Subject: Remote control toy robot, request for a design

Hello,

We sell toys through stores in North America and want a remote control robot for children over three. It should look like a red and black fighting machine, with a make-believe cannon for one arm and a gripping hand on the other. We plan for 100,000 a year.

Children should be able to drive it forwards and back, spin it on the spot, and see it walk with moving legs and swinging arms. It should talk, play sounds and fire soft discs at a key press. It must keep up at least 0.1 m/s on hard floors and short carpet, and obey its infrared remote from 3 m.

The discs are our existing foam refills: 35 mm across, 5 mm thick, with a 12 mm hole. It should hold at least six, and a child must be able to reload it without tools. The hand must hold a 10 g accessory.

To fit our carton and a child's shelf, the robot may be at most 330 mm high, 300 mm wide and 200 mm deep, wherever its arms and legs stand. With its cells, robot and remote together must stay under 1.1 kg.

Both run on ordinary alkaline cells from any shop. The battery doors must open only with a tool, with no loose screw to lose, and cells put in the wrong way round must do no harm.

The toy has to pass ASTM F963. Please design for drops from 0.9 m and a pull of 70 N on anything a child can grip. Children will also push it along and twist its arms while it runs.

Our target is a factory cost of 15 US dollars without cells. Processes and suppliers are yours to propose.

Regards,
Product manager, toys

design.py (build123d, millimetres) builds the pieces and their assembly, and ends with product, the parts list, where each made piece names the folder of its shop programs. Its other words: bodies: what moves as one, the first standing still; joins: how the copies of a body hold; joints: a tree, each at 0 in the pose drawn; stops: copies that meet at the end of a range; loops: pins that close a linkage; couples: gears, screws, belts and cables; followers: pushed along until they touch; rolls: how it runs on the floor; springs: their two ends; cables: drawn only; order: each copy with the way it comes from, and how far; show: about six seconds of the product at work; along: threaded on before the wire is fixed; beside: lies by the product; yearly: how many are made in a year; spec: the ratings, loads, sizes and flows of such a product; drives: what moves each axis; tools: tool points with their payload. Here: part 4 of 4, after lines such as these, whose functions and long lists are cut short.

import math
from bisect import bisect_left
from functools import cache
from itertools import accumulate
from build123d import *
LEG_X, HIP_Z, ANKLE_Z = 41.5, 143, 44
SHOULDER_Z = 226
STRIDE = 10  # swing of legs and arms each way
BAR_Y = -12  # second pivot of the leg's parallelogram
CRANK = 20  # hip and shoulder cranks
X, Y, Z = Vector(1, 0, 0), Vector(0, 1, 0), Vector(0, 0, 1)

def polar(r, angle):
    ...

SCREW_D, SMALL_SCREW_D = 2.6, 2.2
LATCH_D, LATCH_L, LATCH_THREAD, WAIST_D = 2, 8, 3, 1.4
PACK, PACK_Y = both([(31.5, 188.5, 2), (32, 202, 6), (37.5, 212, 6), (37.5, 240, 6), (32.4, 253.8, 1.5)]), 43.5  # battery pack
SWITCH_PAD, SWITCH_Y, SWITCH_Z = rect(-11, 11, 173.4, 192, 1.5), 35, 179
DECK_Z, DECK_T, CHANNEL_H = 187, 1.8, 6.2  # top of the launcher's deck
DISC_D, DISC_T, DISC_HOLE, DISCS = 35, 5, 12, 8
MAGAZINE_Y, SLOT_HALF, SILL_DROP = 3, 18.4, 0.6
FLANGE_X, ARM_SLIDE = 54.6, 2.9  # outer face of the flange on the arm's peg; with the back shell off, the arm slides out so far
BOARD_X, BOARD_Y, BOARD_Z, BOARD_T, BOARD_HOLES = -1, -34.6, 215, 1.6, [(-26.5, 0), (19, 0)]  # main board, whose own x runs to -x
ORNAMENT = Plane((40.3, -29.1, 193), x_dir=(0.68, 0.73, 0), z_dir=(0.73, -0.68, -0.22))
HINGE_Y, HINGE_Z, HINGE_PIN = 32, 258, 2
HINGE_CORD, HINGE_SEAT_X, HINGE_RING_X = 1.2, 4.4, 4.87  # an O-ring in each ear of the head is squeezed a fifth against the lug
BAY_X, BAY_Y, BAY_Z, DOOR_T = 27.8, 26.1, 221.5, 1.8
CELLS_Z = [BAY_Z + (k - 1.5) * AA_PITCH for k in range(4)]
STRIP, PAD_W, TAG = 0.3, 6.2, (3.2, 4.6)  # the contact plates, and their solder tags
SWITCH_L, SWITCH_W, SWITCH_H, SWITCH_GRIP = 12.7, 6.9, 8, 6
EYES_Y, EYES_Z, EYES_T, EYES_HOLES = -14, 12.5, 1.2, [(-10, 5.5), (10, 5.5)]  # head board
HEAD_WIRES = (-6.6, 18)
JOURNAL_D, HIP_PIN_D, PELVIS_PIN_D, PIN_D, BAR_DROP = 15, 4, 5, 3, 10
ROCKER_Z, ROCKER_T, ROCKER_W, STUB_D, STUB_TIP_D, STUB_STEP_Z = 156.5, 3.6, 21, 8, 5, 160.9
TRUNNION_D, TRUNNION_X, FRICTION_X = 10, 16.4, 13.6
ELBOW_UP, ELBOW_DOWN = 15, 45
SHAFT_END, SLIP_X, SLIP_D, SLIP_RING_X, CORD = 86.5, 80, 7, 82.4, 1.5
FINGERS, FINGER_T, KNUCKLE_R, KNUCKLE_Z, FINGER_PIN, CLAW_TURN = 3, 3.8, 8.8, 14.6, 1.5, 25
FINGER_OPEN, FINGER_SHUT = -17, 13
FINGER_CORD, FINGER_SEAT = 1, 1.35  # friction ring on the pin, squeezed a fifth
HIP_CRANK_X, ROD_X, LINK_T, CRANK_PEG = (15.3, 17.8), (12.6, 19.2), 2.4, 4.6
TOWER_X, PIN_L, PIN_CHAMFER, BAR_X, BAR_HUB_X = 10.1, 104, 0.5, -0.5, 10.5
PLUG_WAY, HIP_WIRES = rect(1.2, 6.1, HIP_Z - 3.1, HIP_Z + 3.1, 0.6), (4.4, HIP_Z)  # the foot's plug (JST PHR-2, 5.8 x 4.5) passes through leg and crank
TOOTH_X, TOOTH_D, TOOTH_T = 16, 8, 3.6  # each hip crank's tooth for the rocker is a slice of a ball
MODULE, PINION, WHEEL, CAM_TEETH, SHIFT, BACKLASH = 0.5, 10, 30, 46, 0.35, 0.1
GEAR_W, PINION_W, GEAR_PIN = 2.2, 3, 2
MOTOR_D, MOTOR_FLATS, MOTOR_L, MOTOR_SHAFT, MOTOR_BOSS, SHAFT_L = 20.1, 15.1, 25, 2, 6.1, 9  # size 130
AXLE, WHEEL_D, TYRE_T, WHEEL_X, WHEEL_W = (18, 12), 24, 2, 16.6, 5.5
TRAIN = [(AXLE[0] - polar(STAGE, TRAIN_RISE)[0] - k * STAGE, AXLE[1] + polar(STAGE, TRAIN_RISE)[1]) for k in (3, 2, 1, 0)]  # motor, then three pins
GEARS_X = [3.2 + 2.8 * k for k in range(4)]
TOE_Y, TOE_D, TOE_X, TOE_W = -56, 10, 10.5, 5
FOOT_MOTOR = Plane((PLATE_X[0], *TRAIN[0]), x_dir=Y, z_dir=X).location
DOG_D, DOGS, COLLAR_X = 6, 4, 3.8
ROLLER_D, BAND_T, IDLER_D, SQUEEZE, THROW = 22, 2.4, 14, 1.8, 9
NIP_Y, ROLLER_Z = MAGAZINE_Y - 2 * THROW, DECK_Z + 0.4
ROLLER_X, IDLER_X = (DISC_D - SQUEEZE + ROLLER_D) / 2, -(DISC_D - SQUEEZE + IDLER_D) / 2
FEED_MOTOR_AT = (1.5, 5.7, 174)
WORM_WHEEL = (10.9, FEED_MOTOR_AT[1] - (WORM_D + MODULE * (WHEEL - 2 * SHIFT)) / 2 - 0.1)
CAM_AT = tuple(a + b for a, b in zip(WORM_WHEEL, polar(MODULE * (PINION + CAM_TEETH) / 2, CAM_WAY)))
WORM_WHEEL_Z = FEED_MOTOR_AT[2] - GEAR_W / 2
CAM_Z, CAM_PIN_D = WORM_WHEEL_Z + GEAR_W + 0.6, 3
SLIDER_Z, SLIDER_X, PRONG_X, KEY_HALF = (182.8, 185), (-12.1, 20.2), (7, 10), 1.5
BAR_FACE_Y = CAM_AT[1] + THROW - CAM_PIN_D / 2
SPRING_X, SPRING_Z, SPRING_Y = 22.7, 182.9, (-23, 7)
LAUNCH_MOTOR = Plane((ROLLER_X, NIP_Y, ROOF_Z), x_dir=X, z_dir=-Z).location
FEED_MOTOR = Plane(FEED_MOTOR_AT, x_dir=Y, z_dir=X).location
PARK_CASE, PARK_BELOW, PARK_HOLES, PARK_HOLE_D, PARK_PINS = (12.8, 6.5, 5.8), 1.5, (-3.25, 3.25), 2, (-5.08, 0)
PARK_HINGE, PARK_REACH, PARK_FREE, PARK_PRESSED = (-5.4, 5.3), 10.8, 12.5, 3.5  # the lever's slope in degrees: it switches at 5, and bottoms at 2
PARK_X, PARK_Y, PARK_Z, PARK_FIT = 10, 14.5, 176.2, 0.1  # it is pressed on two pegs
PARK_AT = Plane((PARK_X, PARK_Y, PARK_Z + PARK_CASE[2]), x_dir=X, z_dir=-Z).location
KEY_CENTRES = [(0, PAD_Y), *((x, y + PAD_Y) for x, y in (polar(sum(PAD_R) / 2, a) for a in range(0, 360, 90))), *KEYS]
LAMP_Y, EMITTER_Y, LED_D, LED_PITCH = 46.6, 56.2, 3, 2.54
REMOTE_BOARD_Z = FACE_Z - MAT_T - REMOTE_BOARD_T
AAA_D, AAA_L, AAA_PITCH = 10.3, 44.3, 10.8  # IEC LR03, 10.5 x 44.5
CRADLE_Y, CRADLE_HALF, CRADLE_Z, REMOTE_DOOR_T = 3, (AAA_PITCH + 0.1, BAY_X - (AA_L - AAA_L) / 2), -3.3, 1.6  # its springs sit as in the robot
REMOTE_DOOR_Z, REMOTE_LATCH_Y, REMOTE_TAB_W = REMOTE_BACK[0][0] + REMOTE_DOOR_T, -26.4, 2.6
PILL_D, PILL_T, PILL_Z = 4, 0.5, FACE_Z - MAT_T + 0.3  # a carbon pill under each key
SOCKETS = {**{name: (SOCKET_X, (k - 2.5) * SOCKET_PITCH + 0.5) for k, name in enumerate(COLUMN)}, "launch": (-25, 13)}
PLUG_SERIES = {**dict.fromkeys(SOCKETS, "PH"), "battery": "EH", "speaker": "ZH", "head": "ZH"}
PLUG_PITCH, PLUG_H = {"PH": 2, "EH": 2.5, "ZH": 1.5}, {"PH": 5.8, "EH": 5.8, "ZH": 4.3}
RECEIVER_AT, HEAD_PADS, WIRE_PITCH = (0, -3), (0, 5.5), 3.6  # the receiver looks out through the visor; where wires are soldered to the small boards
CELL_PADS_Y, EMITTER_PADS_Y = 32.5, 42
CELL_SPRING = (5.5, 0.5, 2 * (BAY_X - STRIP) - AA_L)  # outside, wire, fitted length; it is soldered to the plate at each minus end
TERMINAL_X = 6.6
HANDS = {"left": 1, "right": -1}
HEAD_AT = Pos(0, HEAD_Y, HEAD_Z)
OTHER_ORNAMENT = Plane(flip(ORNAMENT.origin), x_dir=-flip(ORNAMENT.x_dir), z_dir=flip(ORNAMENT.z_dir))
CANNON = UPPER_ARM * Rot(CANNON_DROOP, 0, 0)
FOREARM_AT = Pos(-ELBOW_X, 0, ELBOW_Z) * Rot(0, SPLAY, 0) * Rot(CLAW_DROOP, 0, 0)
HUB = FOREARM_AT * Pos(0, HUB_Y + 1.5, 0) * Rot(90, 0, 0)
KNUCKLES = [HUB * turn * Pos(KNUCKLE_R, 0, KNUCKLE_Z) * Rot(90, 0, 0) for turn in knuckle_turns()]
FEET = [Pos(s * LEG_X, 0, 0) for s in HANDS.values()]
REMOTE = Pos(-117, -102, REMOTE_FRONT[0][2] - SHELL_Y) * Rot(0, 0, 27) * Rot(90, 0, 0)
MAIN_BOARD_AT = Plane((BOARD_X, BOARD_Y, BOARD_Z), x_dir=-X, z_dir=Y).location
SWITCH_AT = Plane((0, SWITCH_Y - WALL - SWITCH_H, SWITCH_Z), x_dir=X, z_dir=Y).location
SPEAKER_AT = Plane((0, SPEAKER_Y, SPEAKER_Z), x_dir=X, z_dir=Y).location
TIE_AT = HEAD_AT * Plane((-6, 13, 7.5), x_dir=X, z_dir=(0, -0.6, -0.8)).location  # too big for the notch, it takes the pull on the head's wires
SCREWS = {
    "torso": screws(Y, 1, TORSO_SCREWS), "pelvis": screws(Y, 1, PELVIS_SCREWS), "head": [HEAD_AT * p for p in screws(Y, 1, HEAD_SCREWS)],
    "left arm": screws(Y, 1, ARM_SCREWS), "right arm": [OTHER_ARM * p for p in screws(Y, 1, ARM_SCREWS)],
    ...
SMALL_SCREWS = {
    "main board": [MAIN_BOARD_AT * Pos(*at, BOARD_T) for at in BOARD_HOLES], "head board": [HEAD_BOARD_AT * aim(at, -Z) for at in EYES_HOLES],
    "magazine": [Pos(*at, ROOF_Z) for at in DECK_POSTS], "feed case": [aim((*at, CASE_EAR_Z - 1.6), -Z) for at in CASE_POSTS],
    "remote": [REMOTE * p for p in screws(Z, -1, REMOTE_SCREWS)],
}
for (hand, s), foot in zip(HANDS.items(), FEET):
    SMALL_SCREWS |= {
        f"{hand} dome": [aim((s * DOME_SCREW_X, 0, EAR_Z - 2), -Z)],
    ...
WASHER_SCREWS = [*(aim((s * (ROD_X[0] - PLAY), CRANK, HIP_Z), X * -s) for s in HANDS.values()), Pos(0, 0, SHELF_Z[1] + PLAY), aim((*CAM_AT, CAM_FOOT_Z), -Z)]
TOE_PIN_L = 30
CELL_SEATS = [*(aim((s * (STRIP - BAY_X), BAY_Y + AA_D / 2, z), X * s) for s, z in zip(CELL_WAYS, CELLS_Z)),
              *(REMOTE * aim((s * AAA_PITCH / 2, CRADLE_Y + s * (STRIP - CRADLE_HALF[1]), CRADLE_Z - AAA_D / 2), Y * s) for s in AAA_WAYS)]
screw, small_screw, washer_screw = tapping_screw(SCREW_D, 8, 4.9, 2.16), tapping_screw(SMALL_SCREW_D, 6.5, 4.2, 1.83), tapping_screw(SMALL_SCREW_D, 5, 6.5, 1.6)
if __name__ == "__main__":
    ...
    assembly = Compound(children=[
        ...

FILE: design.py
        *[place * small_screw for group in SMALL_SCREWS.values() for place in group],  # Small screw
        *[place * washer_screw for place in WASHER_SCREWS],  # Washer screw
    ])


# ---------------------------------------------------------------- product

def copies(name, *numbers):
    return [f"{name}-{n}" for n in numbers]


def numbered(name, groups):
    ends = list(accumulate(map(len, groups.values())))
    return {key: copies(name, *range(end - len(group) + 1, end + 1)) for (key, group), end in zip(groups.items(), ends)}


def spot(place, *at):
    return [round(v, 3) for v in (place * Pos(*at)).position]


def toward(place, *way):
    return [round(v, 5) for v in (place * Pos(*way)).position - place.position]

def made(material, finish, *names, **more):
    return {name: {"folder": name.lower().replace(" ", "_"), "material": material, "finish": finish, **more} for name in names}


def hinge(name, on, moves, at, axis=X, **more):
    return {"name": name, "type": "hinge", "on": on, "moves": moves, "at": list(at), "axis": list(axis), **more}


def put(what, way=None, travel=30, **more):
    return {"put": [what] if isinstance(what, str) else what, **({"from": list(way), "travel": travel} if way else {}), **more}


def group(name, *steps):
    return {"group": name, "steps": list(steps)}


S, SMALL = numbered("Screw", SCREWS), numbered("Small screw", SMALL_SCREWS)
BLACK, RED, MOTOR = "#141416 plastic", "#c8323a paint", "small brushed DC motor 130, 6 V, 12500 rpm"
SWITCH, PARK_SWITCH = "slide switch SPDT, 12.7 x 6.9, 4 mm travel, lever 4", "lever microswitch SPST-NO, 12.8 x 6.5 x 5.8, 0.4 N, 30 V 0.1 A, gold contacts"
pieces = {
    **made("ABS", BLACK, "Torso front", "Torso back", "Battery door", "Head front", "Head back", "Pelvis front", "Pelvis back", "Upper arm post half", "Upper arm well half",
           "Cannon outer", "Cannon inner", "Forearm inner", "Forearm outer", "Left leg outer", "Left leg inner", "Right leg outer", "Right leg inner", "Sole", "Foot body", "Remote face"),
    **made("ABS", RED, "Face plate", "Belt front", "Belt back", "Dome", "Foot cover", "Ankle cap"),
    **made("ABS", "#c8202a plastic", "Chest panel", "Ornament left", "Ornament right", "Muzzle", "Wrist hub", "Finger", "Elbow cap"),
    **made("ABS", "white plastic", "Remote front", "Remote back", "Remote door"),
    **made("ABS", "grey plastic", "Leg bar", "Deck", "Magazine"),
    **made("acetal (POM)", "grey plastic", "Gearbox plate", "Gearbox cover", "Wheel", "Feed case", "Launch roller"),
    **made("acetal (POM)", "white plastic", "Hip crank left", "Hip crank right", "Rocker", "Arm rod", "Shoulder crank", "Motor pinion", "Compound gear", "Clutch gear", "Toe roller", "Cam gear", "Slider", "Idler"),
    **made("PA6", "white plastic", "Worm"),
    **made("PC", "#201418 plastic", "Visor"),
    **made("TPE", "black rubber", "Tyre", "Roller band"),
    **made("silicone", "#26282c rubber", "Key mat"),
    **made("foam", "yellow foam", "Disc"),
    **made("stainless steel 304", "stainless steel", "Hip pin", "Pelvis pin"),
    **made("cold-heading steel C10C", "zinc steel", "Axle", "Hinge pin", "Finger pin", "Gear pin", "Bar pin", "Ankle pin", "Wheel pin"),
    **made("spring steel", "steel", "Clutch spring", "Return spring"),
    **made("spring steel", "nickel", "Cell spring"),
    **made("steel DC01", "nickel", "Cell terminal", "Cell bridge", "Remote terminal", "Remote bridge"),
    **made("FR4", "green", "Main board", "Head board", "Remote board"),
    "Motor": {"bought": MOTOR, "material": "steel", "finish": "zinc steel", "grams": 16.6},
    "Motor shaft": {"bought": MOTOR, "material": "steel", "finish": "steel", "grams": 0.27},
    "Switch": {"bought": SWITCH, "material": "zinc steel", "finish": "zinc steel", "grams": 1.54},
    "Switch lever": {"bought": SWITCH, "material": "pom", "finish": "black plastic", "grams": 0.3},
    "Park switch": {"bought": PARK_SWITCH, "material": "pbt", "finish": "black plastic", "grams": 0.52},
    "Park lever": {"bought": PARK_SWITCH, "material": "stainless steel 301", "finish": "stainless steel", "grams": 0.1},
    "Carbon pill": {"bought": f"conductive carbon-silicone contact pill {PILL_D} x {PILL_T}, under 100 ohm", "material": "silicone", "finish": "black rubber", "grams": 0.008},
    "Speaker": {"bought": "Mylar-cone loudspeaker 28 mm, 8 ohm, 0.5 W", "material": "zinc steel", "finish": "zinc steel", "grams": 5.5},
    "Indicator": {"bought": "red LED 3 mm, 2 V 10 mA", "material": "epoxy", "finish": "red plastic", "grams": 0.15},
    "Emitter": {"bought": "infrared LED 3 mm, 940 nm, 1.3 V 50 mA", "material": "epoxy", "finish": "clear", "grams": 0.15},
    "AA cell": {"bought": "CELL AA", "grams": 23}, "AAA cell": {"bought": "CELL AAA", "grams": 11.5},
    "Friction ring": {"bought": f"ORING {TRUNNION_D}x{CORD}"}, "Shoulder ring": {"bought": f"ORING {SLIP_D}x{CORD}"},
    "Hinge ring": {"bought": f"ORING {HINGE_PIN}x{HINGE_CORD}"}, "Finger ring": {"bought": f"ORING {FINGER_PIN}x{FINGER_CORD}"},
    "Cable tie": {"bought": "miniature nylon cable tie, 2.5 mm wide", "material": "pa66", "finish": "natural white nylon", "grams": 0.3},
    "Screw": {"bought": f"TAPPING {SCREW_D}x8"}, "Small screw": {"bought": f"TAPPING {SMALL_SCREW_D}x6.5"},
    "Washer screw": {"bought": "washer-head tapping screw 2.2 x 5, head 6.5", "material": "steel", "finish": "zinc steel", "grams": 0.4,
                     "threads": [{"male": True, "d": SMALL_SCREW_D, "pitch": -0.99, "from": [0, 0, 0], "to": [0, 0, -5]}]},
    "Door screw": {"bought": f"captive pan-head screw M{LATCH_D} x {LATCH_L}, waist {WAIST_D}, thread {LATCH_THREAD} long", "material": "steel", "finish": "zinc steel", "grams": 0.26,
                   "threads": [{"male": True, "d": LATCH_D, "pitch": 0.4, "from": [0, 0, LATCH_THREAD - LATCH_L], "to": [0, 0, -LATCH_L]}]},
    "Door nut": {"bought": f"ISO4032 M{LATCH_D}"},
    "Toe pin": {"bought": f"ISO2338 {GEAR_PIN}x{TOE_PIN_L}"},
}
for name in ("Torso back", "Remote back"):
    pieces[name]["set"] = True  # staked over its door's nut

bodies = {
    "torso": ["Torso front-1"],
    "head": ["Head front-1", "Head back-1", "Face plate-1", "Visor-1", "Head board-1", "Cable tie-1", *copies("Hinge ring", 1, 2), *S["head"], *SMALL["head board"]],
    "rocker": ["Rocker-1", "Washer screw-3"],
    "cannon": ["Cannon outer-1", "Cannon inner-1", "Muzzle-1", *copies("Elbow cap", 1, 2), *S["cannon"]],
    "forearm": ["Forearm inner-1", "Forearm outer-1", "Wrist hub-1", *copies("Finger pin", 1, 2, 3), *copies("Elbow cap", 3, 4), *S["forearm"]],
    **{f"finger {n}": [f"Finger-{n}", f"Finger ring-{n}"] for n in (1, 2, 3)},
    "worm": ["Worm-1", "Motor shaft-3"], "worm wheel": ["Compound gear-7"], "cam": ["Cam gear-1", "Washer screw-4"], "slider": ["Slider-1"],
    "roller": ["Launch roller-1", "Roller band-1", "Motor shaft-4"], "idler": ["Idler-1"], "disc": ["Disc-1"], "stack": copies("Disc", *range(2, DISCS + 1)), "switch": ["Switch lever-1"],
    "park lever": ["Park lever-1"],
}
PILLS = copies("Carbon pill", *range(1, len(KEY_CENTRES) + 1))
BAY_PLATES, CRADLE_PLATES = [*copies("Cell terminal", 1, 2), *copies("Cell bridge", 1, 2, 3)], [*copies("Remote terminal", 1, 2), "Remote bridge-1"]
SPRUNG = {plate: f"Cell spring-{n}" for n, plate in enumerate((*copies("Cell bridge", 1, 2, 3), "Cell terminal-2", "Remote bridge-1", "Remote terminal-2"), 1)}
joins = [
    *([name, "Torso front-1", "glue"] for name in ("Chest panel-1", "Ornament left-1", "Ornament right-1")),
    ["Belt front-1", "Pelvis front-1", "glue"], ["Belt back-1", "Torso back-1", "glue"], ["Speaker-1", "Pelvis back-1", "glue"],
    ["Face plate-1", "Head front-1", "glue"], ["Visor-1", "Head front-1", "glue"], ["Hinge pin-1", "Torso back-1", "press"],
    *([f"Elbow cap-{n}", half, "glue"] for n, half in enumerate(("Cannon outer-1", "Cannon inner-1", "Forearm inner-1", "Forearm outer-1"), 1)),
    *([f"Finger pin-{n}", "Wrist hub-1", "press"] for n in (1, 2, 3)),
    ["Worm-1", "Motor shaft-3", "press"], ["Wheel pin-1", "Feed case-1", "press"], ["Launch roller-1", "Motor shaft-4", "press"], ["Roller band-1", "Launch roller-1", "press"],
    *([name, "Torso back-1", "press"] for name in (*BAY_PLATES, "Switch-1")), *([name, "Remote back-1", "press"] for name in CRADLE_PLATES),
    ["Torso back-1", "Door nut-1", "stake"], ["Remote back-1", "Door nut-2", "stake"],
    *([spring, plate, "solder"] for plate, spring in SPRUNG.items()), *([name, "Key mat-1", "overmould"] for name in PILLS), ["Park switch-1", "Feed case-1", "press"],
    ["Indicator-1", "Remote board-1", "solder"], *([f"Disc-{n + 1}", f"Disc-{n}", "rests"] for n in range(2, DISCS)),
]
joints = [
    hinge("head lid", "torso", "head", (0, HINGE_Y, HINGE_Z), -X, range=[0, 90], holds_by=["Hinge ring-1", "Torso back-1"]),
    hinge("rocker", "torso", "rocker", (0, 0, ROCKER_Z), Z),
    hinge("launch roller", "torso", "roller", (ROLLER_X, NIP_Y, DECK_Z), Z),
    hinge("idler", "torso", "idler", (IDLER_X, NIP_Y, DECK_Z), Z),
    hinge("feed cam", "torso", "cam", (*CAM_AT, CAM_Z), Z),
    hinge("worm wheel", "torso", "worm wheel", (*WORM_WHEEL, WORM_WHEEL_Z), Z),
    hinge("worm", "torso", "worm", FEED_MOTOR_AT),
    {"name": "slider", "type": "slide", "on": "torso", "moves": "slider", "at": [0, BAR_FACE_Y, SLIDER_Z[0]], "axis": [0, -1, 0], "range": [0, 2 * THROW]},
    hinge("park lever", "torso", "park lever", spot(PARK_AT, *PARK_HINGE, PARK_CASE[2] / 2), Z, range=[PARK_PRESSED - PARK_FREE, 1.5]),
    {"name": "disc", "type": "slide", "on": "torso", "moves": "disc", "at": [0, MAGAZINE_Y, DECK_Z], "axis": [0, -1, 0], "range": [0, 120], "loose": True},
    {"name": "stack", "type": "slide", "on": "torso", "moves": "stack", "at": [0, MAGAZINE_Y, DECK_Z + DISC_T], "axis": [0, 0, 1], "range": [0, 140], "loose": True, "after": {"head lid": 90}},
    {"name": "power", "type": "slide", "on": "torso", "moves": "switch", "at": spot(SWITCH_AT, 0, 0, SWITCH_H), "axis": [1, 0, 0], "range": [0, 4]},
]
stops = [{"joint": "head lid", "at": at, "between": ["Head back-1", "Torso back-1"]} for at in (0, 90)]
loops, drives, springs, foot_steps, arm_steps = [], [], [], [], []
ROCKER_RATIO = (ROCKER_Z - HIP_Z) / TOOTH_X  # each hip crank has one tooth in a fork of the rocker
couples = [
    {"follows": "rocker", "drive": "left hip", "ratio": -ROCKER_RATIO, "between": ["Rocker-1", "Hip crank left-1"]},
    {"follows": "right hip", "drive": "rocker", "ratio": 1 / ROCKER_RATIO, "between": ["Hip crank right-1", "Rocker-1"]},
    {"follows": "worm wheel", "drive": "worm", "ratio": 1 / WHEEL, "between": ["Compound gear-7", "Worm-1"]},
    {"follows": "feed cam", "drive": "worm wheel", "ratio": -PINION / CAM_TEETH, "between": ["Cam gear-1", "Compound gear-7"]},
]
MOTOR_RATED, MOTOR_STALL, MOTOR_RPM = 0.0007, 0.0036, 9000  # N m, N m, under load
FOOT_RATIO, FEED_RATIO = (WHEEL / PINION) ** 4, WHEEL * CAM_TEETH / PINION


def drive(joint, motor, ratio, efficiency):
    return {"joint": joint, "by": [f"Motor-{motor}", f"Motor shaft-{motor}"], "rated": round(MOTOR_RATED * ratio * efficiency, 4), "peak": round(MOTOR_STALL * ratio * efficiency, 4), "speed": round(MOTOR_RPM * 6 / ratio)}


for n, ((hand, s), foot) in enumerate(zip(HANDS.items(), FEET), 1):
    one = lambda *names: [f"{name}-{n}" for name in names]
    pair = lambda name: copies(name, 2 * n - 1, 2 * n)
    gears, pins = (copies(name, 3 * n - 2, 3 * n - 1, 3 * n) for name in ("Compound gear", "Gear pin"))
    inner, outer, crank = f"{hand.title()} leg inner-1", f"{hand.title()} leg outer-1", f"Hip crank {hand}-1"
    x, out = s * LEG_X, X * s
    bodies |= {
        f"{hand} leg": [inner, outer, crank, f"Washer screw-{n}", *S[f"{hand} leg"], *SMALL[f"{hand} crank"]],
        f"{hand} bar": one("Leg bar"), f"{hand} rod": one("Arm rod"),
        f"{hand} arm": [*one("Upper arm post half", "Upper arm well half", "Dome", "Shoulder crank", "Shoulder ring"), *pair("Friction ring"), *S[f"{hand} arm"], *SMALL[f"{hand} dome"]],
        f"{hand} foot": [*one("Sole", "Foot body", "Foot cover", "Gearbox plate", "Gearbox cover", "Motor", "Toe pin", "Ankle pin", "Bar pin"), *pair("Ankle cap"), *pins,
                         *S[f"{hand} foot"], *SMALL[f"{hand} gearbox"], *SMALL[f"{hand} lugs"], *SMALL[f"{hand} cover"]],
        f"{hand} wheels": [*one("Axle", "Clutch gear", "Clutch spring"), *pair("Wheel"), *pair("Tyre")],  # the clutch gear slips on its dogs at 0.04 N m
        f"{hand} rotor": one("Motor shaft", "Motor pinion"),
        **{f"{hand} gear {k}": [name] for k, name in enumerate(gears, 1)},
        **{f"{hand} toe roller {k}": [name] for k, name in enumerate(pair("Toe roller"), 1)},
    }
    joins += [
        [*one("Motor pinion", "Motor shaft"), "press"], *([pin, f"Gearbox plate-{n}", "press"] for pin in (*pins, *one("Ankle pin", "Bar pin"))),
        *([wheel, f"Axle-{n}", "press"] for wheel in pair("Wheel")), *([tyre, wheel, "press"] for tyre, wheel in zip(pair("Tyre"), pair("Wheel"))),
        *([cap, f"Foot body-{n}", "glue"] for cap in pair("Ankle cap")), [crank, inner, "press"],
        [*one("Shoulder ring", "Shoulder crank"), "press"], [*one("Shoulder ring", "Upper arm post half"), "clamp"],
    ]
    train = [f"{hand} rotor", *(f"{hand} gear {k}" for k in (1, 2, 3)), f"{hand} wheels"]
    wheels_of = [f"Motor pinion-{n}", *gears, f"Clutch gear-{n}"]
    joints += [
        # The hips have no motor: the wheels of one foot run it ahead of the other, and the braked wheels hold the stride
        hinge(f"{hand} hip", "torso", f"{hand} leg", (x, 0, HIP_Z), **({"range": [-STRIDE, STRIDE], "holds_by": "load"} if s > 0 else {})),
        hinge(f"{hand} ankle", f"{hand} leg", f"{hand} foot", (x, 0, ANKLE_Z)),
        hinge(f"{hand} bar", "torso", f"{hand} bar", (x, BAR_Y, HIP_Z - BAR_DROP)),
        hinge(f"{hand} rod", f"{hand} leg", f"{hand} rod", (s * (ROD_X[0] + LINK_T / 2), CRANK, HIP_Z)),
        hinge(f"{hand} shoulder", "torso", f"{hand} arm", (s * 59, 0, SHOULDER_Z)),
        *(hinge(name, f"{hand} foot", name, (x + GEARS_X[1], *at)) for name, at in zip(train, [*TRAIN, AXLE])),
        *(hinge(f"{hand} toe roller {k}", f"{hand} foot", f"{hand} toe roller {k}", (x + side * TOE_X, TOE_Y, TOE_D / 2)) for k, side in ((1, 1), (2, -1))),
    ]
    couples += [{"follows": train[k], "drive": train[k + 1], "ratio": -WHEEL / PINION, "between": wheels_of[k:k + 2]} for k in (3, 2, 1, 0)]
    loops += [
        {"between": [f"{hand} bar", f"{hand} foot"], "at": [x + BAR_X, BAR_Y, ANKLE_Z - BAR_DROP], "axis": [1, 0, 0]},
        {"between": [f"{hand} rod", f"{hand} arm"], "at": [s * (ROD_X[1] + LINK_T / 2), CRANK, SHOULDER_Z], "axis": [1, 0, 0]},
    ]
    drives.append(drive(f"{hand} wheels", n, FOOT_RATIO, 0.7))
    springs.append({"copy": f"Clutch spring-{n}", "from": [f"{hand} wheels", [x + COLLAR_X, *AXLE]], "to": [f"{hand} wheels", [x + GEARS_X[3], *AXLE]]})
    foot_steps += [
        *(group(f"wheel {k}", put(f"Wheel-{k}"), put(f"Tyre-{k}", X * side)) for k, side in ((2 * n - 1, 1), (2 * n, -1))),
        # The pinion is wider than the plate's hole, so it is pressed on once the motor is seated, with the shaft's rear end backed
        group(f"{hand} gearbox", put(one("Gearbox plate")), put([*pins, *one("Bar pin")], X), put(one("Motor", "Motor shaft"), -X, 40), put(one("Motor pinion"), X), *(put(name, X) for name in gears),
              put(one("Axle"), X, 50), put(one("Clutch spring"), X), put(one("Clutch gear"), X), put(one("Gearbox cover"), X), put(SMALL[f"{hand} gearbox"], -X),
              put(f"@wheel {2 * n - 1}", X), put(f"@wheel {2 * n}", -X)),
        group(f"{hand} toe", put(one("Toe pin")), put(pair("Toe roller")[0], X), put(pair("Toe roller")[1], -X)),
        group(f"{hand} hip", put(inner), put(crank, -out), put(SMALL[f"{hand} crank"], out), put(one("Arm rod"), -out), put(f"Washer screw-{n}", -out)),
        group(f"{hand} leg", put(one("Sole")), put(f"@{hand} toe", Z), put(f"@{hand} gearbox", Z), put(SMALL[f"{hand} lugs"], Z), put(one("Foot body"), Z, 60), put(S[f"{hand} foot"], -Z),
              put(one("Ankle pin"), -X, 40), put(one("Leg bar"), None, path=[[-6.2, 0, 0], [0, 0, 40]]), put(outer, out), put(f"@{hand} hip", -out, 40), put(S[f"{hand} leg"], -out),
              put(one("Foot cover"), -Y, 90), put(SMALL[f"{hand} cover"], -Z, 45), put(pair("Ankle cap")[0], X), put(pair("Ankle cap")[1], -X)),
    ]

for n, (name, hand, place, halves) in enumerate((("cannon", "left", CANNON, ("Cannon outer-1", "Cannon inner-1")), ("forearm", "right", FOREARM_AT, ("Forearm inner-1", "Forearm outer-1"))), 1):
    side, back = Vector(toward(place, 1, 0, 0)), Y * HANDS[hand]
    joints.append(hinge(f"{hand} elbow", f"{hand} arm", name, place.position, side, range=[-ELBOW_UP, ELBOW_DOWN], holds_by=[f"Friction ring-{2 * n - 1}", halves[0]]))
    stops += [{"joint": f"{hand} elbow", "at": at, "between": [halves[0], f"Upper arm {half} half-{n}"]} for at, half in zip((-ELBOW_UP, ELBOW_DOWN), ("post", "well")[::HANDS[hand]])]
    arm_steps += [
        group(f"{hand} crank", put(f"Shoulder crank-{n}"), put(f"Shoulder ring-{n}", X * HANDS[hand])),
        group(f"{hand} upper arm", put(f"Upper arm post half-{n}"), put(f"@{hand} crank", back), put(f"Upper arm well half-{n}", back), put(S[f"{hand} arm"], back),
              put(f"Dome-{n}", Z, 70), put(SMALL[f"{hand} dome"], -Z), put(f"Friction ring-{2 * n - 1}", side), put(f"Friction ring-{2 * n}", -side)),
        group(f"{hand} arm", put(f"@{hand} upper arm"), put(halves[0], side), put("Muzzle-1" if n == 1 else "@claw", -side, 50), put(halves[1], -side), put(S[name], -side),
              put(f"Elbow cap-{2 * n - 1}", side), put(f"Elbow cap-{2 * n}", -side)),
    ]
for n, place in enumerate(KNUCKLES, 1):
    joints.append(hinge(f"finger {n}", "forearm", f"finger {n}", place.position, toward(place, 0, 0, 1), range=[FINGER_OPEN, FINGER_SHUT], holds_by=[f"Finger ring-{n}", "Wrist hub-1"]))
    stops += [{"joint": f"finger {n}", "at": at, "between": [f"Finger-{n}", "Wrist hub-1"]} for at in (FINGER_OPEN, FINGER_SHUT)]
stops += [{"joint": "left hip", "at": at, "between": ["Left leg inner-1", "Pelvis pin-1"]} for at in (-STRIDE, STRIDE)]
drives += [drive("worm", 3, 1, 1), drive("launch roller", 4, 1, 1)]
springs.append({"copy": "Return spring-1", "from": ["torso", [SPRING_X, SPRING_Y[0], SPRING_Z]], "to": ["slider", [SPRING_X, SPRING_Y[1], SPRING_Z]]})
springs += [{"copy": f"Cell spring-{n}", "from": ["torso", spot(seat, 0, 0, 0)], "to": ["torso", spot(seat, 0, 0, CELL_SPRING[2])]} for n, seat in enumerate(CELL_SEATS, 1)]

KEYS_UP, DOOR_TILT = Vector(toward(REMOTE, 0, 0, 1)), 18


def plates(names):
    return [f"@sprung {name}" if name in SPRUNG else name for name in names]


order = [
    *foot_steps,
    *(group(f"finger {n}", put(f"Finger-{n}"), put(f"Finger ring-{n}", toward(place, 0, 0, 1))) for n, place in enumerate(KNUCKLES, 1)),
    group("claw", put("Wrist hub-1"), *(step for n, place in enumerate(KNUCKLES, 1) for step in (put(f"@finger {n}", toward(place, 1, 0, 0)), put(f"Finger pin-{n}", toward(place, 0, 0, 1))))),
    *arm_steps,
    group("pelvis back", put("Pelvis back-1"), put("Speaker-1", -Y, 45)),
    group("rocker", put("Rocker-1"), put("Washer screw-3", Z)),
    group("legs", put("@left leg"), put(["Hip pin-1", "Pelvis pin-1"], -X, 70), put("@right leg", -X, 70), put("@rocker", Z), put("Pelvis front-1", -Y, 70), put("@pelvis back", Y, 60), put(S["pelvis"], Y, 40)),
    group("feed motor", put(["Motor-3", "Motor shaft-3"]), put("Worm-1", X)),
    group("feed", put("Feed case-1"), put("@feed motor", Z), put("Compound gear-7", Z), put("Wheel pin-1", Z), put("Cam gear-1", Z), put("Washer screw-4", -Z), put(["Park switch-1", "Park lever-1"], Z)),
    group("roller", put("Launch roller-1"), put("Roller band-1", Z)),
    group("magazine", put("Magazine-1"), put(["Motor-4", "Motor shaft-4"], Z), put("@roller", -Z)),
    group("launcher", put("Deck-1"), put("Slider-1", -Z), put("Return spring-1", -Z), put("@feed", -Z), put(SMALL["feed case"], -Z), put("Idler-1", Z), put("@magazine", Z), put(SMALL["magazine"], Z)),
    *(group(f"sprung {plate}", put(plate), put(spring, toward(seat, 0, 0, 1))) for (plate, spring), seat in zip(SPRUNG.items(), CELL_SEATS)),
    group("head", put("Head front-1"), put("Visor-1", -Y), put("Face plate-1", -Y, 40), put("Head board-1", Y), put(SMALL["head board"], Y), put("Cable tie-1", in_place="tied"),
          put("Head back-1", Y), put(S["head"], Y), put("Hinge ring-1", X), put("Hinge ring-2", -X)),
    group("back", put("Torso back-1"), put("Door nut-1", -Y, 50), *(put(name, Y) for name in plates(BAY_PLATES)), put(["Switch-1", "Switch lever-1"], -Y, 45), put("@head", Z), put("Hinge pin-1", X)),
    group("remote board", put("Remote board-1"), put("Indicator-1", KEYS_UP)),
    group("key mat", put("Key mat-1"), put(PILLS, -KEYS_UP)),
    group("remote", put("Remote back-1"), put("Door nut-2", KEYS_UP), *(put(name, -KEYS_UP) for name in plates(CRADLE_PLATES)), put("Emitter-1", KEYS_UP), put("Remote front-1", KEYS_UP), put("@remote board", KEYS_UP),
          put("@key mat", KEYS_UP), put("Remote face-1", KEYS_UP), put(SMALL["remote"], -KEYS_UP), put(copies("AAA cell", 1, 2), -KEYS_UP),
          put("Remote door-1", toward(REMOTE, 0, *polar(-1, DOOR_TILT)), 70, turn={"at": spot(REMOTE, 0, CRADLE_Y + CRADLE_HALF[1], REMOTE_DOOR_Z - REMOTE_DOOR_T), "axis": toward(REMOTE, 1, 0, 0), "angle": DOOR_TILT}), put("Door screw-2", -KEYS_UP)),
    # The front shell lies on its face. The leads of launcher and legs are plugged in as each is laid in
    put("Torso front-1"), put("Chest panel-1", -Y), put("Ornament left-1", ORNAMENT.z_dir), put("Ornament right-1", OTHER_ORNAMENT.z_dir),
    put("Main board-1", Y, 50), put(SMALL["main board"], Y, 50), put("@launcher", Y, 60), put("@legs", Y, 130),
    # Each arm is laid into its bearings and slid inward, which puts its crank's peg into the rod's eye; ribs of the back shell then keep arm and rod there
    *(put(f"@{hand} arm", path=[[s * ARM_SLIDE, 0, 0], [0, 170, 0]]) for hand, s in HANDS.items()),
    *(put(f"Disc-{n}", Z, 75) for n in range(1, DISCS + 1)),
    # The back, with the head on it, waits beside the open front while the leads of head and battery are plugged in
    put("@back", Y, 90), put(S["torso"], Y, 50), put("Belt front-1", -Y, 60), put("Belt back-1", Y, 50),
    put(copies("AA cell", 1, 2, 3, 4), Y), put("Battery door-1", (*polar(1, DOOR_TILT), 0), 70, turn={"at": [-BAY_X, PACK_Y, BAY_Z], "axis": [0, 0, 1], "angle": DOOR_TILT}), put("Door screw-1", Y),
    put("@remote", -X, 60),
]


def wire(colour, d, **stretches):
    """A wire through points on the bodies named, in that order, each heading as a fair curve would."""
    on, spots = zip(*((body, Vector(p)) for body, points in stretches.items() for p in points))
    legs = [b - a for a, b in zip(spots, spots[1:])]
    ways = [(a.normalized() * b.length + b.normalized() * a.length).normalized() for a, b in zip(legs, legs[1:])]
    first, last = (leg.normalized() * 2 * leg.normalized().dot(way) - way for leg, way in ((legs[0], ways[0]), (legs[-1], ways[-1])))
    return {"d": d, "finish": f"{colour} plastic", "through": [[body, [round(v, 2) for v in p], [round(v, 3) for v in way]] for body, p, way in zip(on, spots, [first, *ways, last])]}


def plug(name, core):
    """Where a core leaves its plug on the main board, so many half pitches from the middle."""
    (x, y), series = SOCKETS[name], PLUG_SERIES[name]
    return spot(MAIN_BOARD_AT, x + core * PLUG_PITCH[series] / 2, y, BOARD_T + PLUG_H[series])


def loom(name, lane, core):
    """From the main board past the magazine, under the shoulder shaft and down behind the deck, each lead in its own lane."""
    x, y, z, start = -24.4 - core / 2, 18.4 + 1.6 * lane, 218.2 - 1.6 * lane, plug(name, core)
    return [start, ((start[0] + x) / 2, -20, (start[2] + z) / 2), (x, -10, z), (x, y - 9, z), (x, y - 1.2, z - 5), (x, y, 203), (x, y, 189)]


def service_loop(name, core, d, z):
    """An S of spare lead beside the magazine: the plug reaches its socket while the back shell is 70 mm off."""
    z, lanes = z + core * d / 2, (-27.2, -32.8, -38.4)
    turns = [(lanes[0], -17), (lanes[0], 10), (sum(lanes[:2]) / 2, 13), (lanes[1], 10), (lanes[1], -15), (sum(lanes[1:]) / 2, -18), (lanes[2], -15), (lanes[2], 8)]
    return [plug(name, core), *((x, y, z) for x, y in turns)]


def through_waist(lane, core):
    return [(-23 - core / 2, 18.4 + 1.6 * lane, 182), (-17.4 - core / 2, 18.4 + 1.6 * lane, 170), (-16.8 - core / 2, 18.4 + 1.6 * lane, 163)]


def terminal_of(motor, core):
    return spot(motor, core * TERMINAL_X, 0, -MOTOR_L - 2)


# Rails: 6 V, 1.5 A from four AA cells, through the slide switch, a resettable fuse and a MOSFET that blocks a reversed pack (the bay's shoulders keep a single
#   reversed cell off its plate); 3.3 V, 0.25 A from the main board's regulator; in the remote 3 V, 0.1 A from two AAA cells, through a like MOSFET.
#   The remote's stop key switches all motors off.
# Foot motors (0.3 A, 1 A stalled): one bridge of the DRV8833 each, by a pair of 28 AWG wires through hip and leg.
# Launch and feed motors (the same): a low-side MOSFET and a 0.35 A resettable fuse each, by a pair of wires. Each motor has 100 nF across its socket.
# Park switch: an input of the controller, by two more wires in the feed motor's plug; the feed runs until the switch closes again.
# Speaker: the bridge output of the voice chip, which holds 170 s of speech and music, by a pair of wires.
# Infrared receiver and visor lamps: the controller's pins, by four wires beside the head's hinge.
WIRE, THIN_WIRE = 0.9, 0.7
TAG_X, TAG_Y = BAY_X - STRIP - 0.4, BAY_Y + 1.1 - TAG[1]
under_bay = lambda core: [*service_loop("battery", core, WIRE, 207), (-35 + core / 2, 17.6, 205), (-31.8 + core / 2, 21.6, 197), (-30.4 + core / 2, 25, 189.2), (-24, 27.4 + core / 2, 187.4), (-12, 27.4 + core / 2, 187.6)]
cables = [
    wire("red", WIRE, torso=[(TAG_X, TAG_Y, CELLS_Z[0]), (26.4, 22, 194), (24.6, 23.6, 186), (19, 24, 180), (11, 23.6, SWITCH_Z), (5.2, 23.2, SWITCH_Z)]),
    wire("red", WIRE, torso=[*under_bay(-1), (-3, 25, 186), (0, 23.9, 182.6), (0, 23.6, SWITCH_Z + 0.2)]),
    wire("black", WIRE, torso=[*under_bay(1), (23, 27.9, 187.6), (30.4, 25, 189.2), (31.6, 21.8, 197), (31.6, 21.4, 210), (31.4, 21, 234), (29.6, 21.6, 241.4), (TAG_X + 0.9, TAG_Y, CELLS_Z[3])]),
]
for core in (-3, -1, 1, 3):
    dx = core * THIN_WIRE / 2
    slack = [(x, 22.7 + dx, z) for x, z in ((-16.2, 236.5), (-16.2, 231), (-15.1, 228.3), (-12.4, 227.2), (-9.7, 228.3), (-8.6, 231), (-8.5, 235), (-8.2, 242))]  # the lid draws 12 mm out of this loop
    neck = [(-38.6, 18.6 - dx, 204), (-37.6, 21.4 - dx, 213), (-33, 20 - dx, 232), (-27, 19, 240 + dx), (-20.5 + dx, 20 + dx, 241 + dx), *slack, (HEAD_WIRES[0] - dx, 23.2, 251)]
    tied = [spot(TIE_AT, -dx / 2.2, y, 0.35 if core in (-1, 3) else -0.35) for y in (-1.3, 2.5)]
    board = [spot(HEAD_AT, *p) for p in ((-2 - 2 * dx, 0, 14), (-core * WIRE_PITCH / 2, EYES_Y + EYES_T, EYES_Z + HEAD_PADS[1]))]
    cables.append(wire("grey", THIN_WIRE, torso=[*service_loop("head", core, THIN_WIRE, 200.5), *neck], head=[spot(HEAD_AT, HEAD_WIRES[0] - dx, HEAD_WIRES[1], 2.5), *tied, *board]))
for core, pin in zip((-3, -1), PARK_PINS):
    y = 19 - core / 2
    over_case = [(-22.4 - core / 4, 16.8 + core / 2, 183), (-18, 16.2 + core / 2, 181), (-8, 17.4 - core / 2, 181), (PARK_X + pin - 3.4, y, 181)]
    cables.append(wire("yellow", THIN_WIRE, torso=[*loom("feed", 0, core)[:-1], (-24.4 - core / 2, 17.2, 189), *over_case, spot(PARK_AT, pin, -PARK_BELOW - 2.8, PARK_CASE[2] / 2 - 0.6)]))
for core, colour in ((-1, "red"), (1, "black")):
    over_motor = [(27, -21, 228.6), (33, -16, 227.6)] if core < 0 else [(22, -19, 227.6)]
    round_motor = [(-24.9, 17, 181.6), (-25.4, 13.4, 177)] if core < 0 else [(-25.7, 16.5, 184.2), (-25.2, 6, 181), (-25.5, -0.2, 177.6)]
    cables += [
        wire(colour, WIRE, torso=[plug("launch", core), *over_motor, terminal_of(LAUNCH_MOTOR, -core)]),
        wire(colour, WIRE, torso=[*loom("feed", 0, core + 2), *round_motor, terminal_of(FEED_MOTOR, -core)]),
        wire(colour, WIRE, torso=[*loom("speaker", 3, core), *through_waist(3, core), (-15 - core / 2, 23.4, 158 - core / 2), (-8, 22.4, 154 - core), spot(SPEAKER_AT, -1.5 * core, -8.9 + core, -4.2)]),
        wire(colour, THIN_WIRE, torso=[spot(REMOTE, -core * x, y, z) for x, y, z in ((AAA_PITCH / 2, CRADLE_Y + CRADLE_HALF[1] + 0.1, 0.2), (3.2, 31, 0.6), (WIRE_PITCH / 2, CELL_PADS_Y, REMOTE_BOARD_Z))]),
        wire(colour, THIN_WIRE, torso=[spot(REMOTE, -core * x, y, z) for x, y, z in ((LED_PITCH / 2, EMITTER_Y - 2.4, 0), (2.2, 50, -0.2), (2.2, 44.6, 0.2), (WIRE_PITCH / 2, EMITTER_PADS_Y, REMOTE_BOARD_Z))]),
    ]
    for lane, ((hand, s), foot) in enumerate(zip(HANDS.items(), FEET), 1):
        y, z = HIP_WIRES[0], HIP_Z - core / 2
        pelvis = [(-16.6 - core / 2, 15.6 + lane, 157 - lane), (-11, 12.6 + lane, 152.6 - lane - core / 2), (s * 5 - 3, 8.5, z + 4), (s * 11 - 0.3, y + 0.3, z + 0.2)]
        thigh = [(s * 16, y, z), (s * 23, y, z), (s * 31, y - 0.5, z - 3)]
        shin = [spot(foot, -8 - core / 2, *p) for p in ((0, 124), (-7.6, 111), (-7, 90), (-5, 68), (-7, 50))]
        round_can = [(-21.5, -10.5, 24.4), (-25.6, -14, 19.5)] if core < 0 else [(-20, -14, 25.5), (-24.8, -22, 22), (-25.8, -27.4, 18)]
        instep = [*(spot(foot, *p) for p in ((-8.5 - core / 2, -7, 38), (-12, -7.5 - core / 2, 29.5), *round_can)), terminal_of(foot * FOOT_MOTOR, -core)]
        cables.append(wire(colour, WIRE, **{"torso": [*loom(f"{hand} foot", lane, core), *through_waist(lane, core), *pelvis], f"{hand} leg": [*thigh, *shin], f"{hand} foot": instep}))

product = {
    "name": "Infrared disc-firing toy robot with remote",
    "yearly": 100000,
    "pieces": pieces, "bodies": bodies, "joins": joins, "joints": joints, "stops": stops, "loops": loops, "couples": couples, "drives": drives, "springs": springs,
    "followers": [{"joint": "slider", "between": ["Slider-1", "Cam gear-1"], "toward": -1}, {"joint": "park lever", "between": ["Park lever-1", "Slider-1"], "toward": -1}],
    "rolls": {"along": [0, -1, 0], "wheels": [["left wheels", "Tyre-1"], ["right wheels", "Tyre-3"],
                                              *([f"{hand} toe roller {k}", f"Toe roller-{2 * n + k}"] for n, hand in enumerate(HANDS) for k in (1, 2))]},
    "tools": [{"on": "Wrist hub-1", "at": spot(HUB, 0, 0, KNUCKLE_Z + 20), "payload_kg": 0.01}],
    "cables": cables,
    "order": order,
    "beside": ["Remote back-1"],
    "show": [
        {"move": {"head lid": 90, "left elbow": 30, "right elbow": 10, **{f"finger {n}": FINGER_OPEN for n in (1, 2, 3)}}, "seconds": 0.7},
        {"move": {"head lid": 0, "power": 4, "left elbow": 0, "right elbow": -ELBOW_UP}, "seconds": 0.7},
        {"light": True, "seconds": 0.2},
        {"move": {"left hip": -STRIDE, "roll": 20}, "seconds": 0.5},
        {"move": {"left hip": STRIDE, "roll": 60}, "seconds": 0.7},
        {"move": {"left hip": -STRIDE, "roll": 100}, "seconds": 0.7},
        {"move": {"left hip": 0, "roll": 120, "left elbow": -ELBOW_UP, **{f"finger {n}": FINGER_SHUT for n in (1, 2, 3)}}, "seconds": 0.7},
        {"move": {"launch roller": 1440, "worm": 180 * FEED_RATIO, "disc": 2 * THROW + 8}, "seconds": 0.7, "steady": True},
        {"move": {"launch roller": 2880, "worm": 360 * FEED_RATIO, "disc": 120, "idler": -720}, "seconds": 0.7, "steady": True},
    ],
    "spec": {"grams": 820, "volts": 6},  # mass estimated: 750 g of robot with cells and 70 g of remote
}
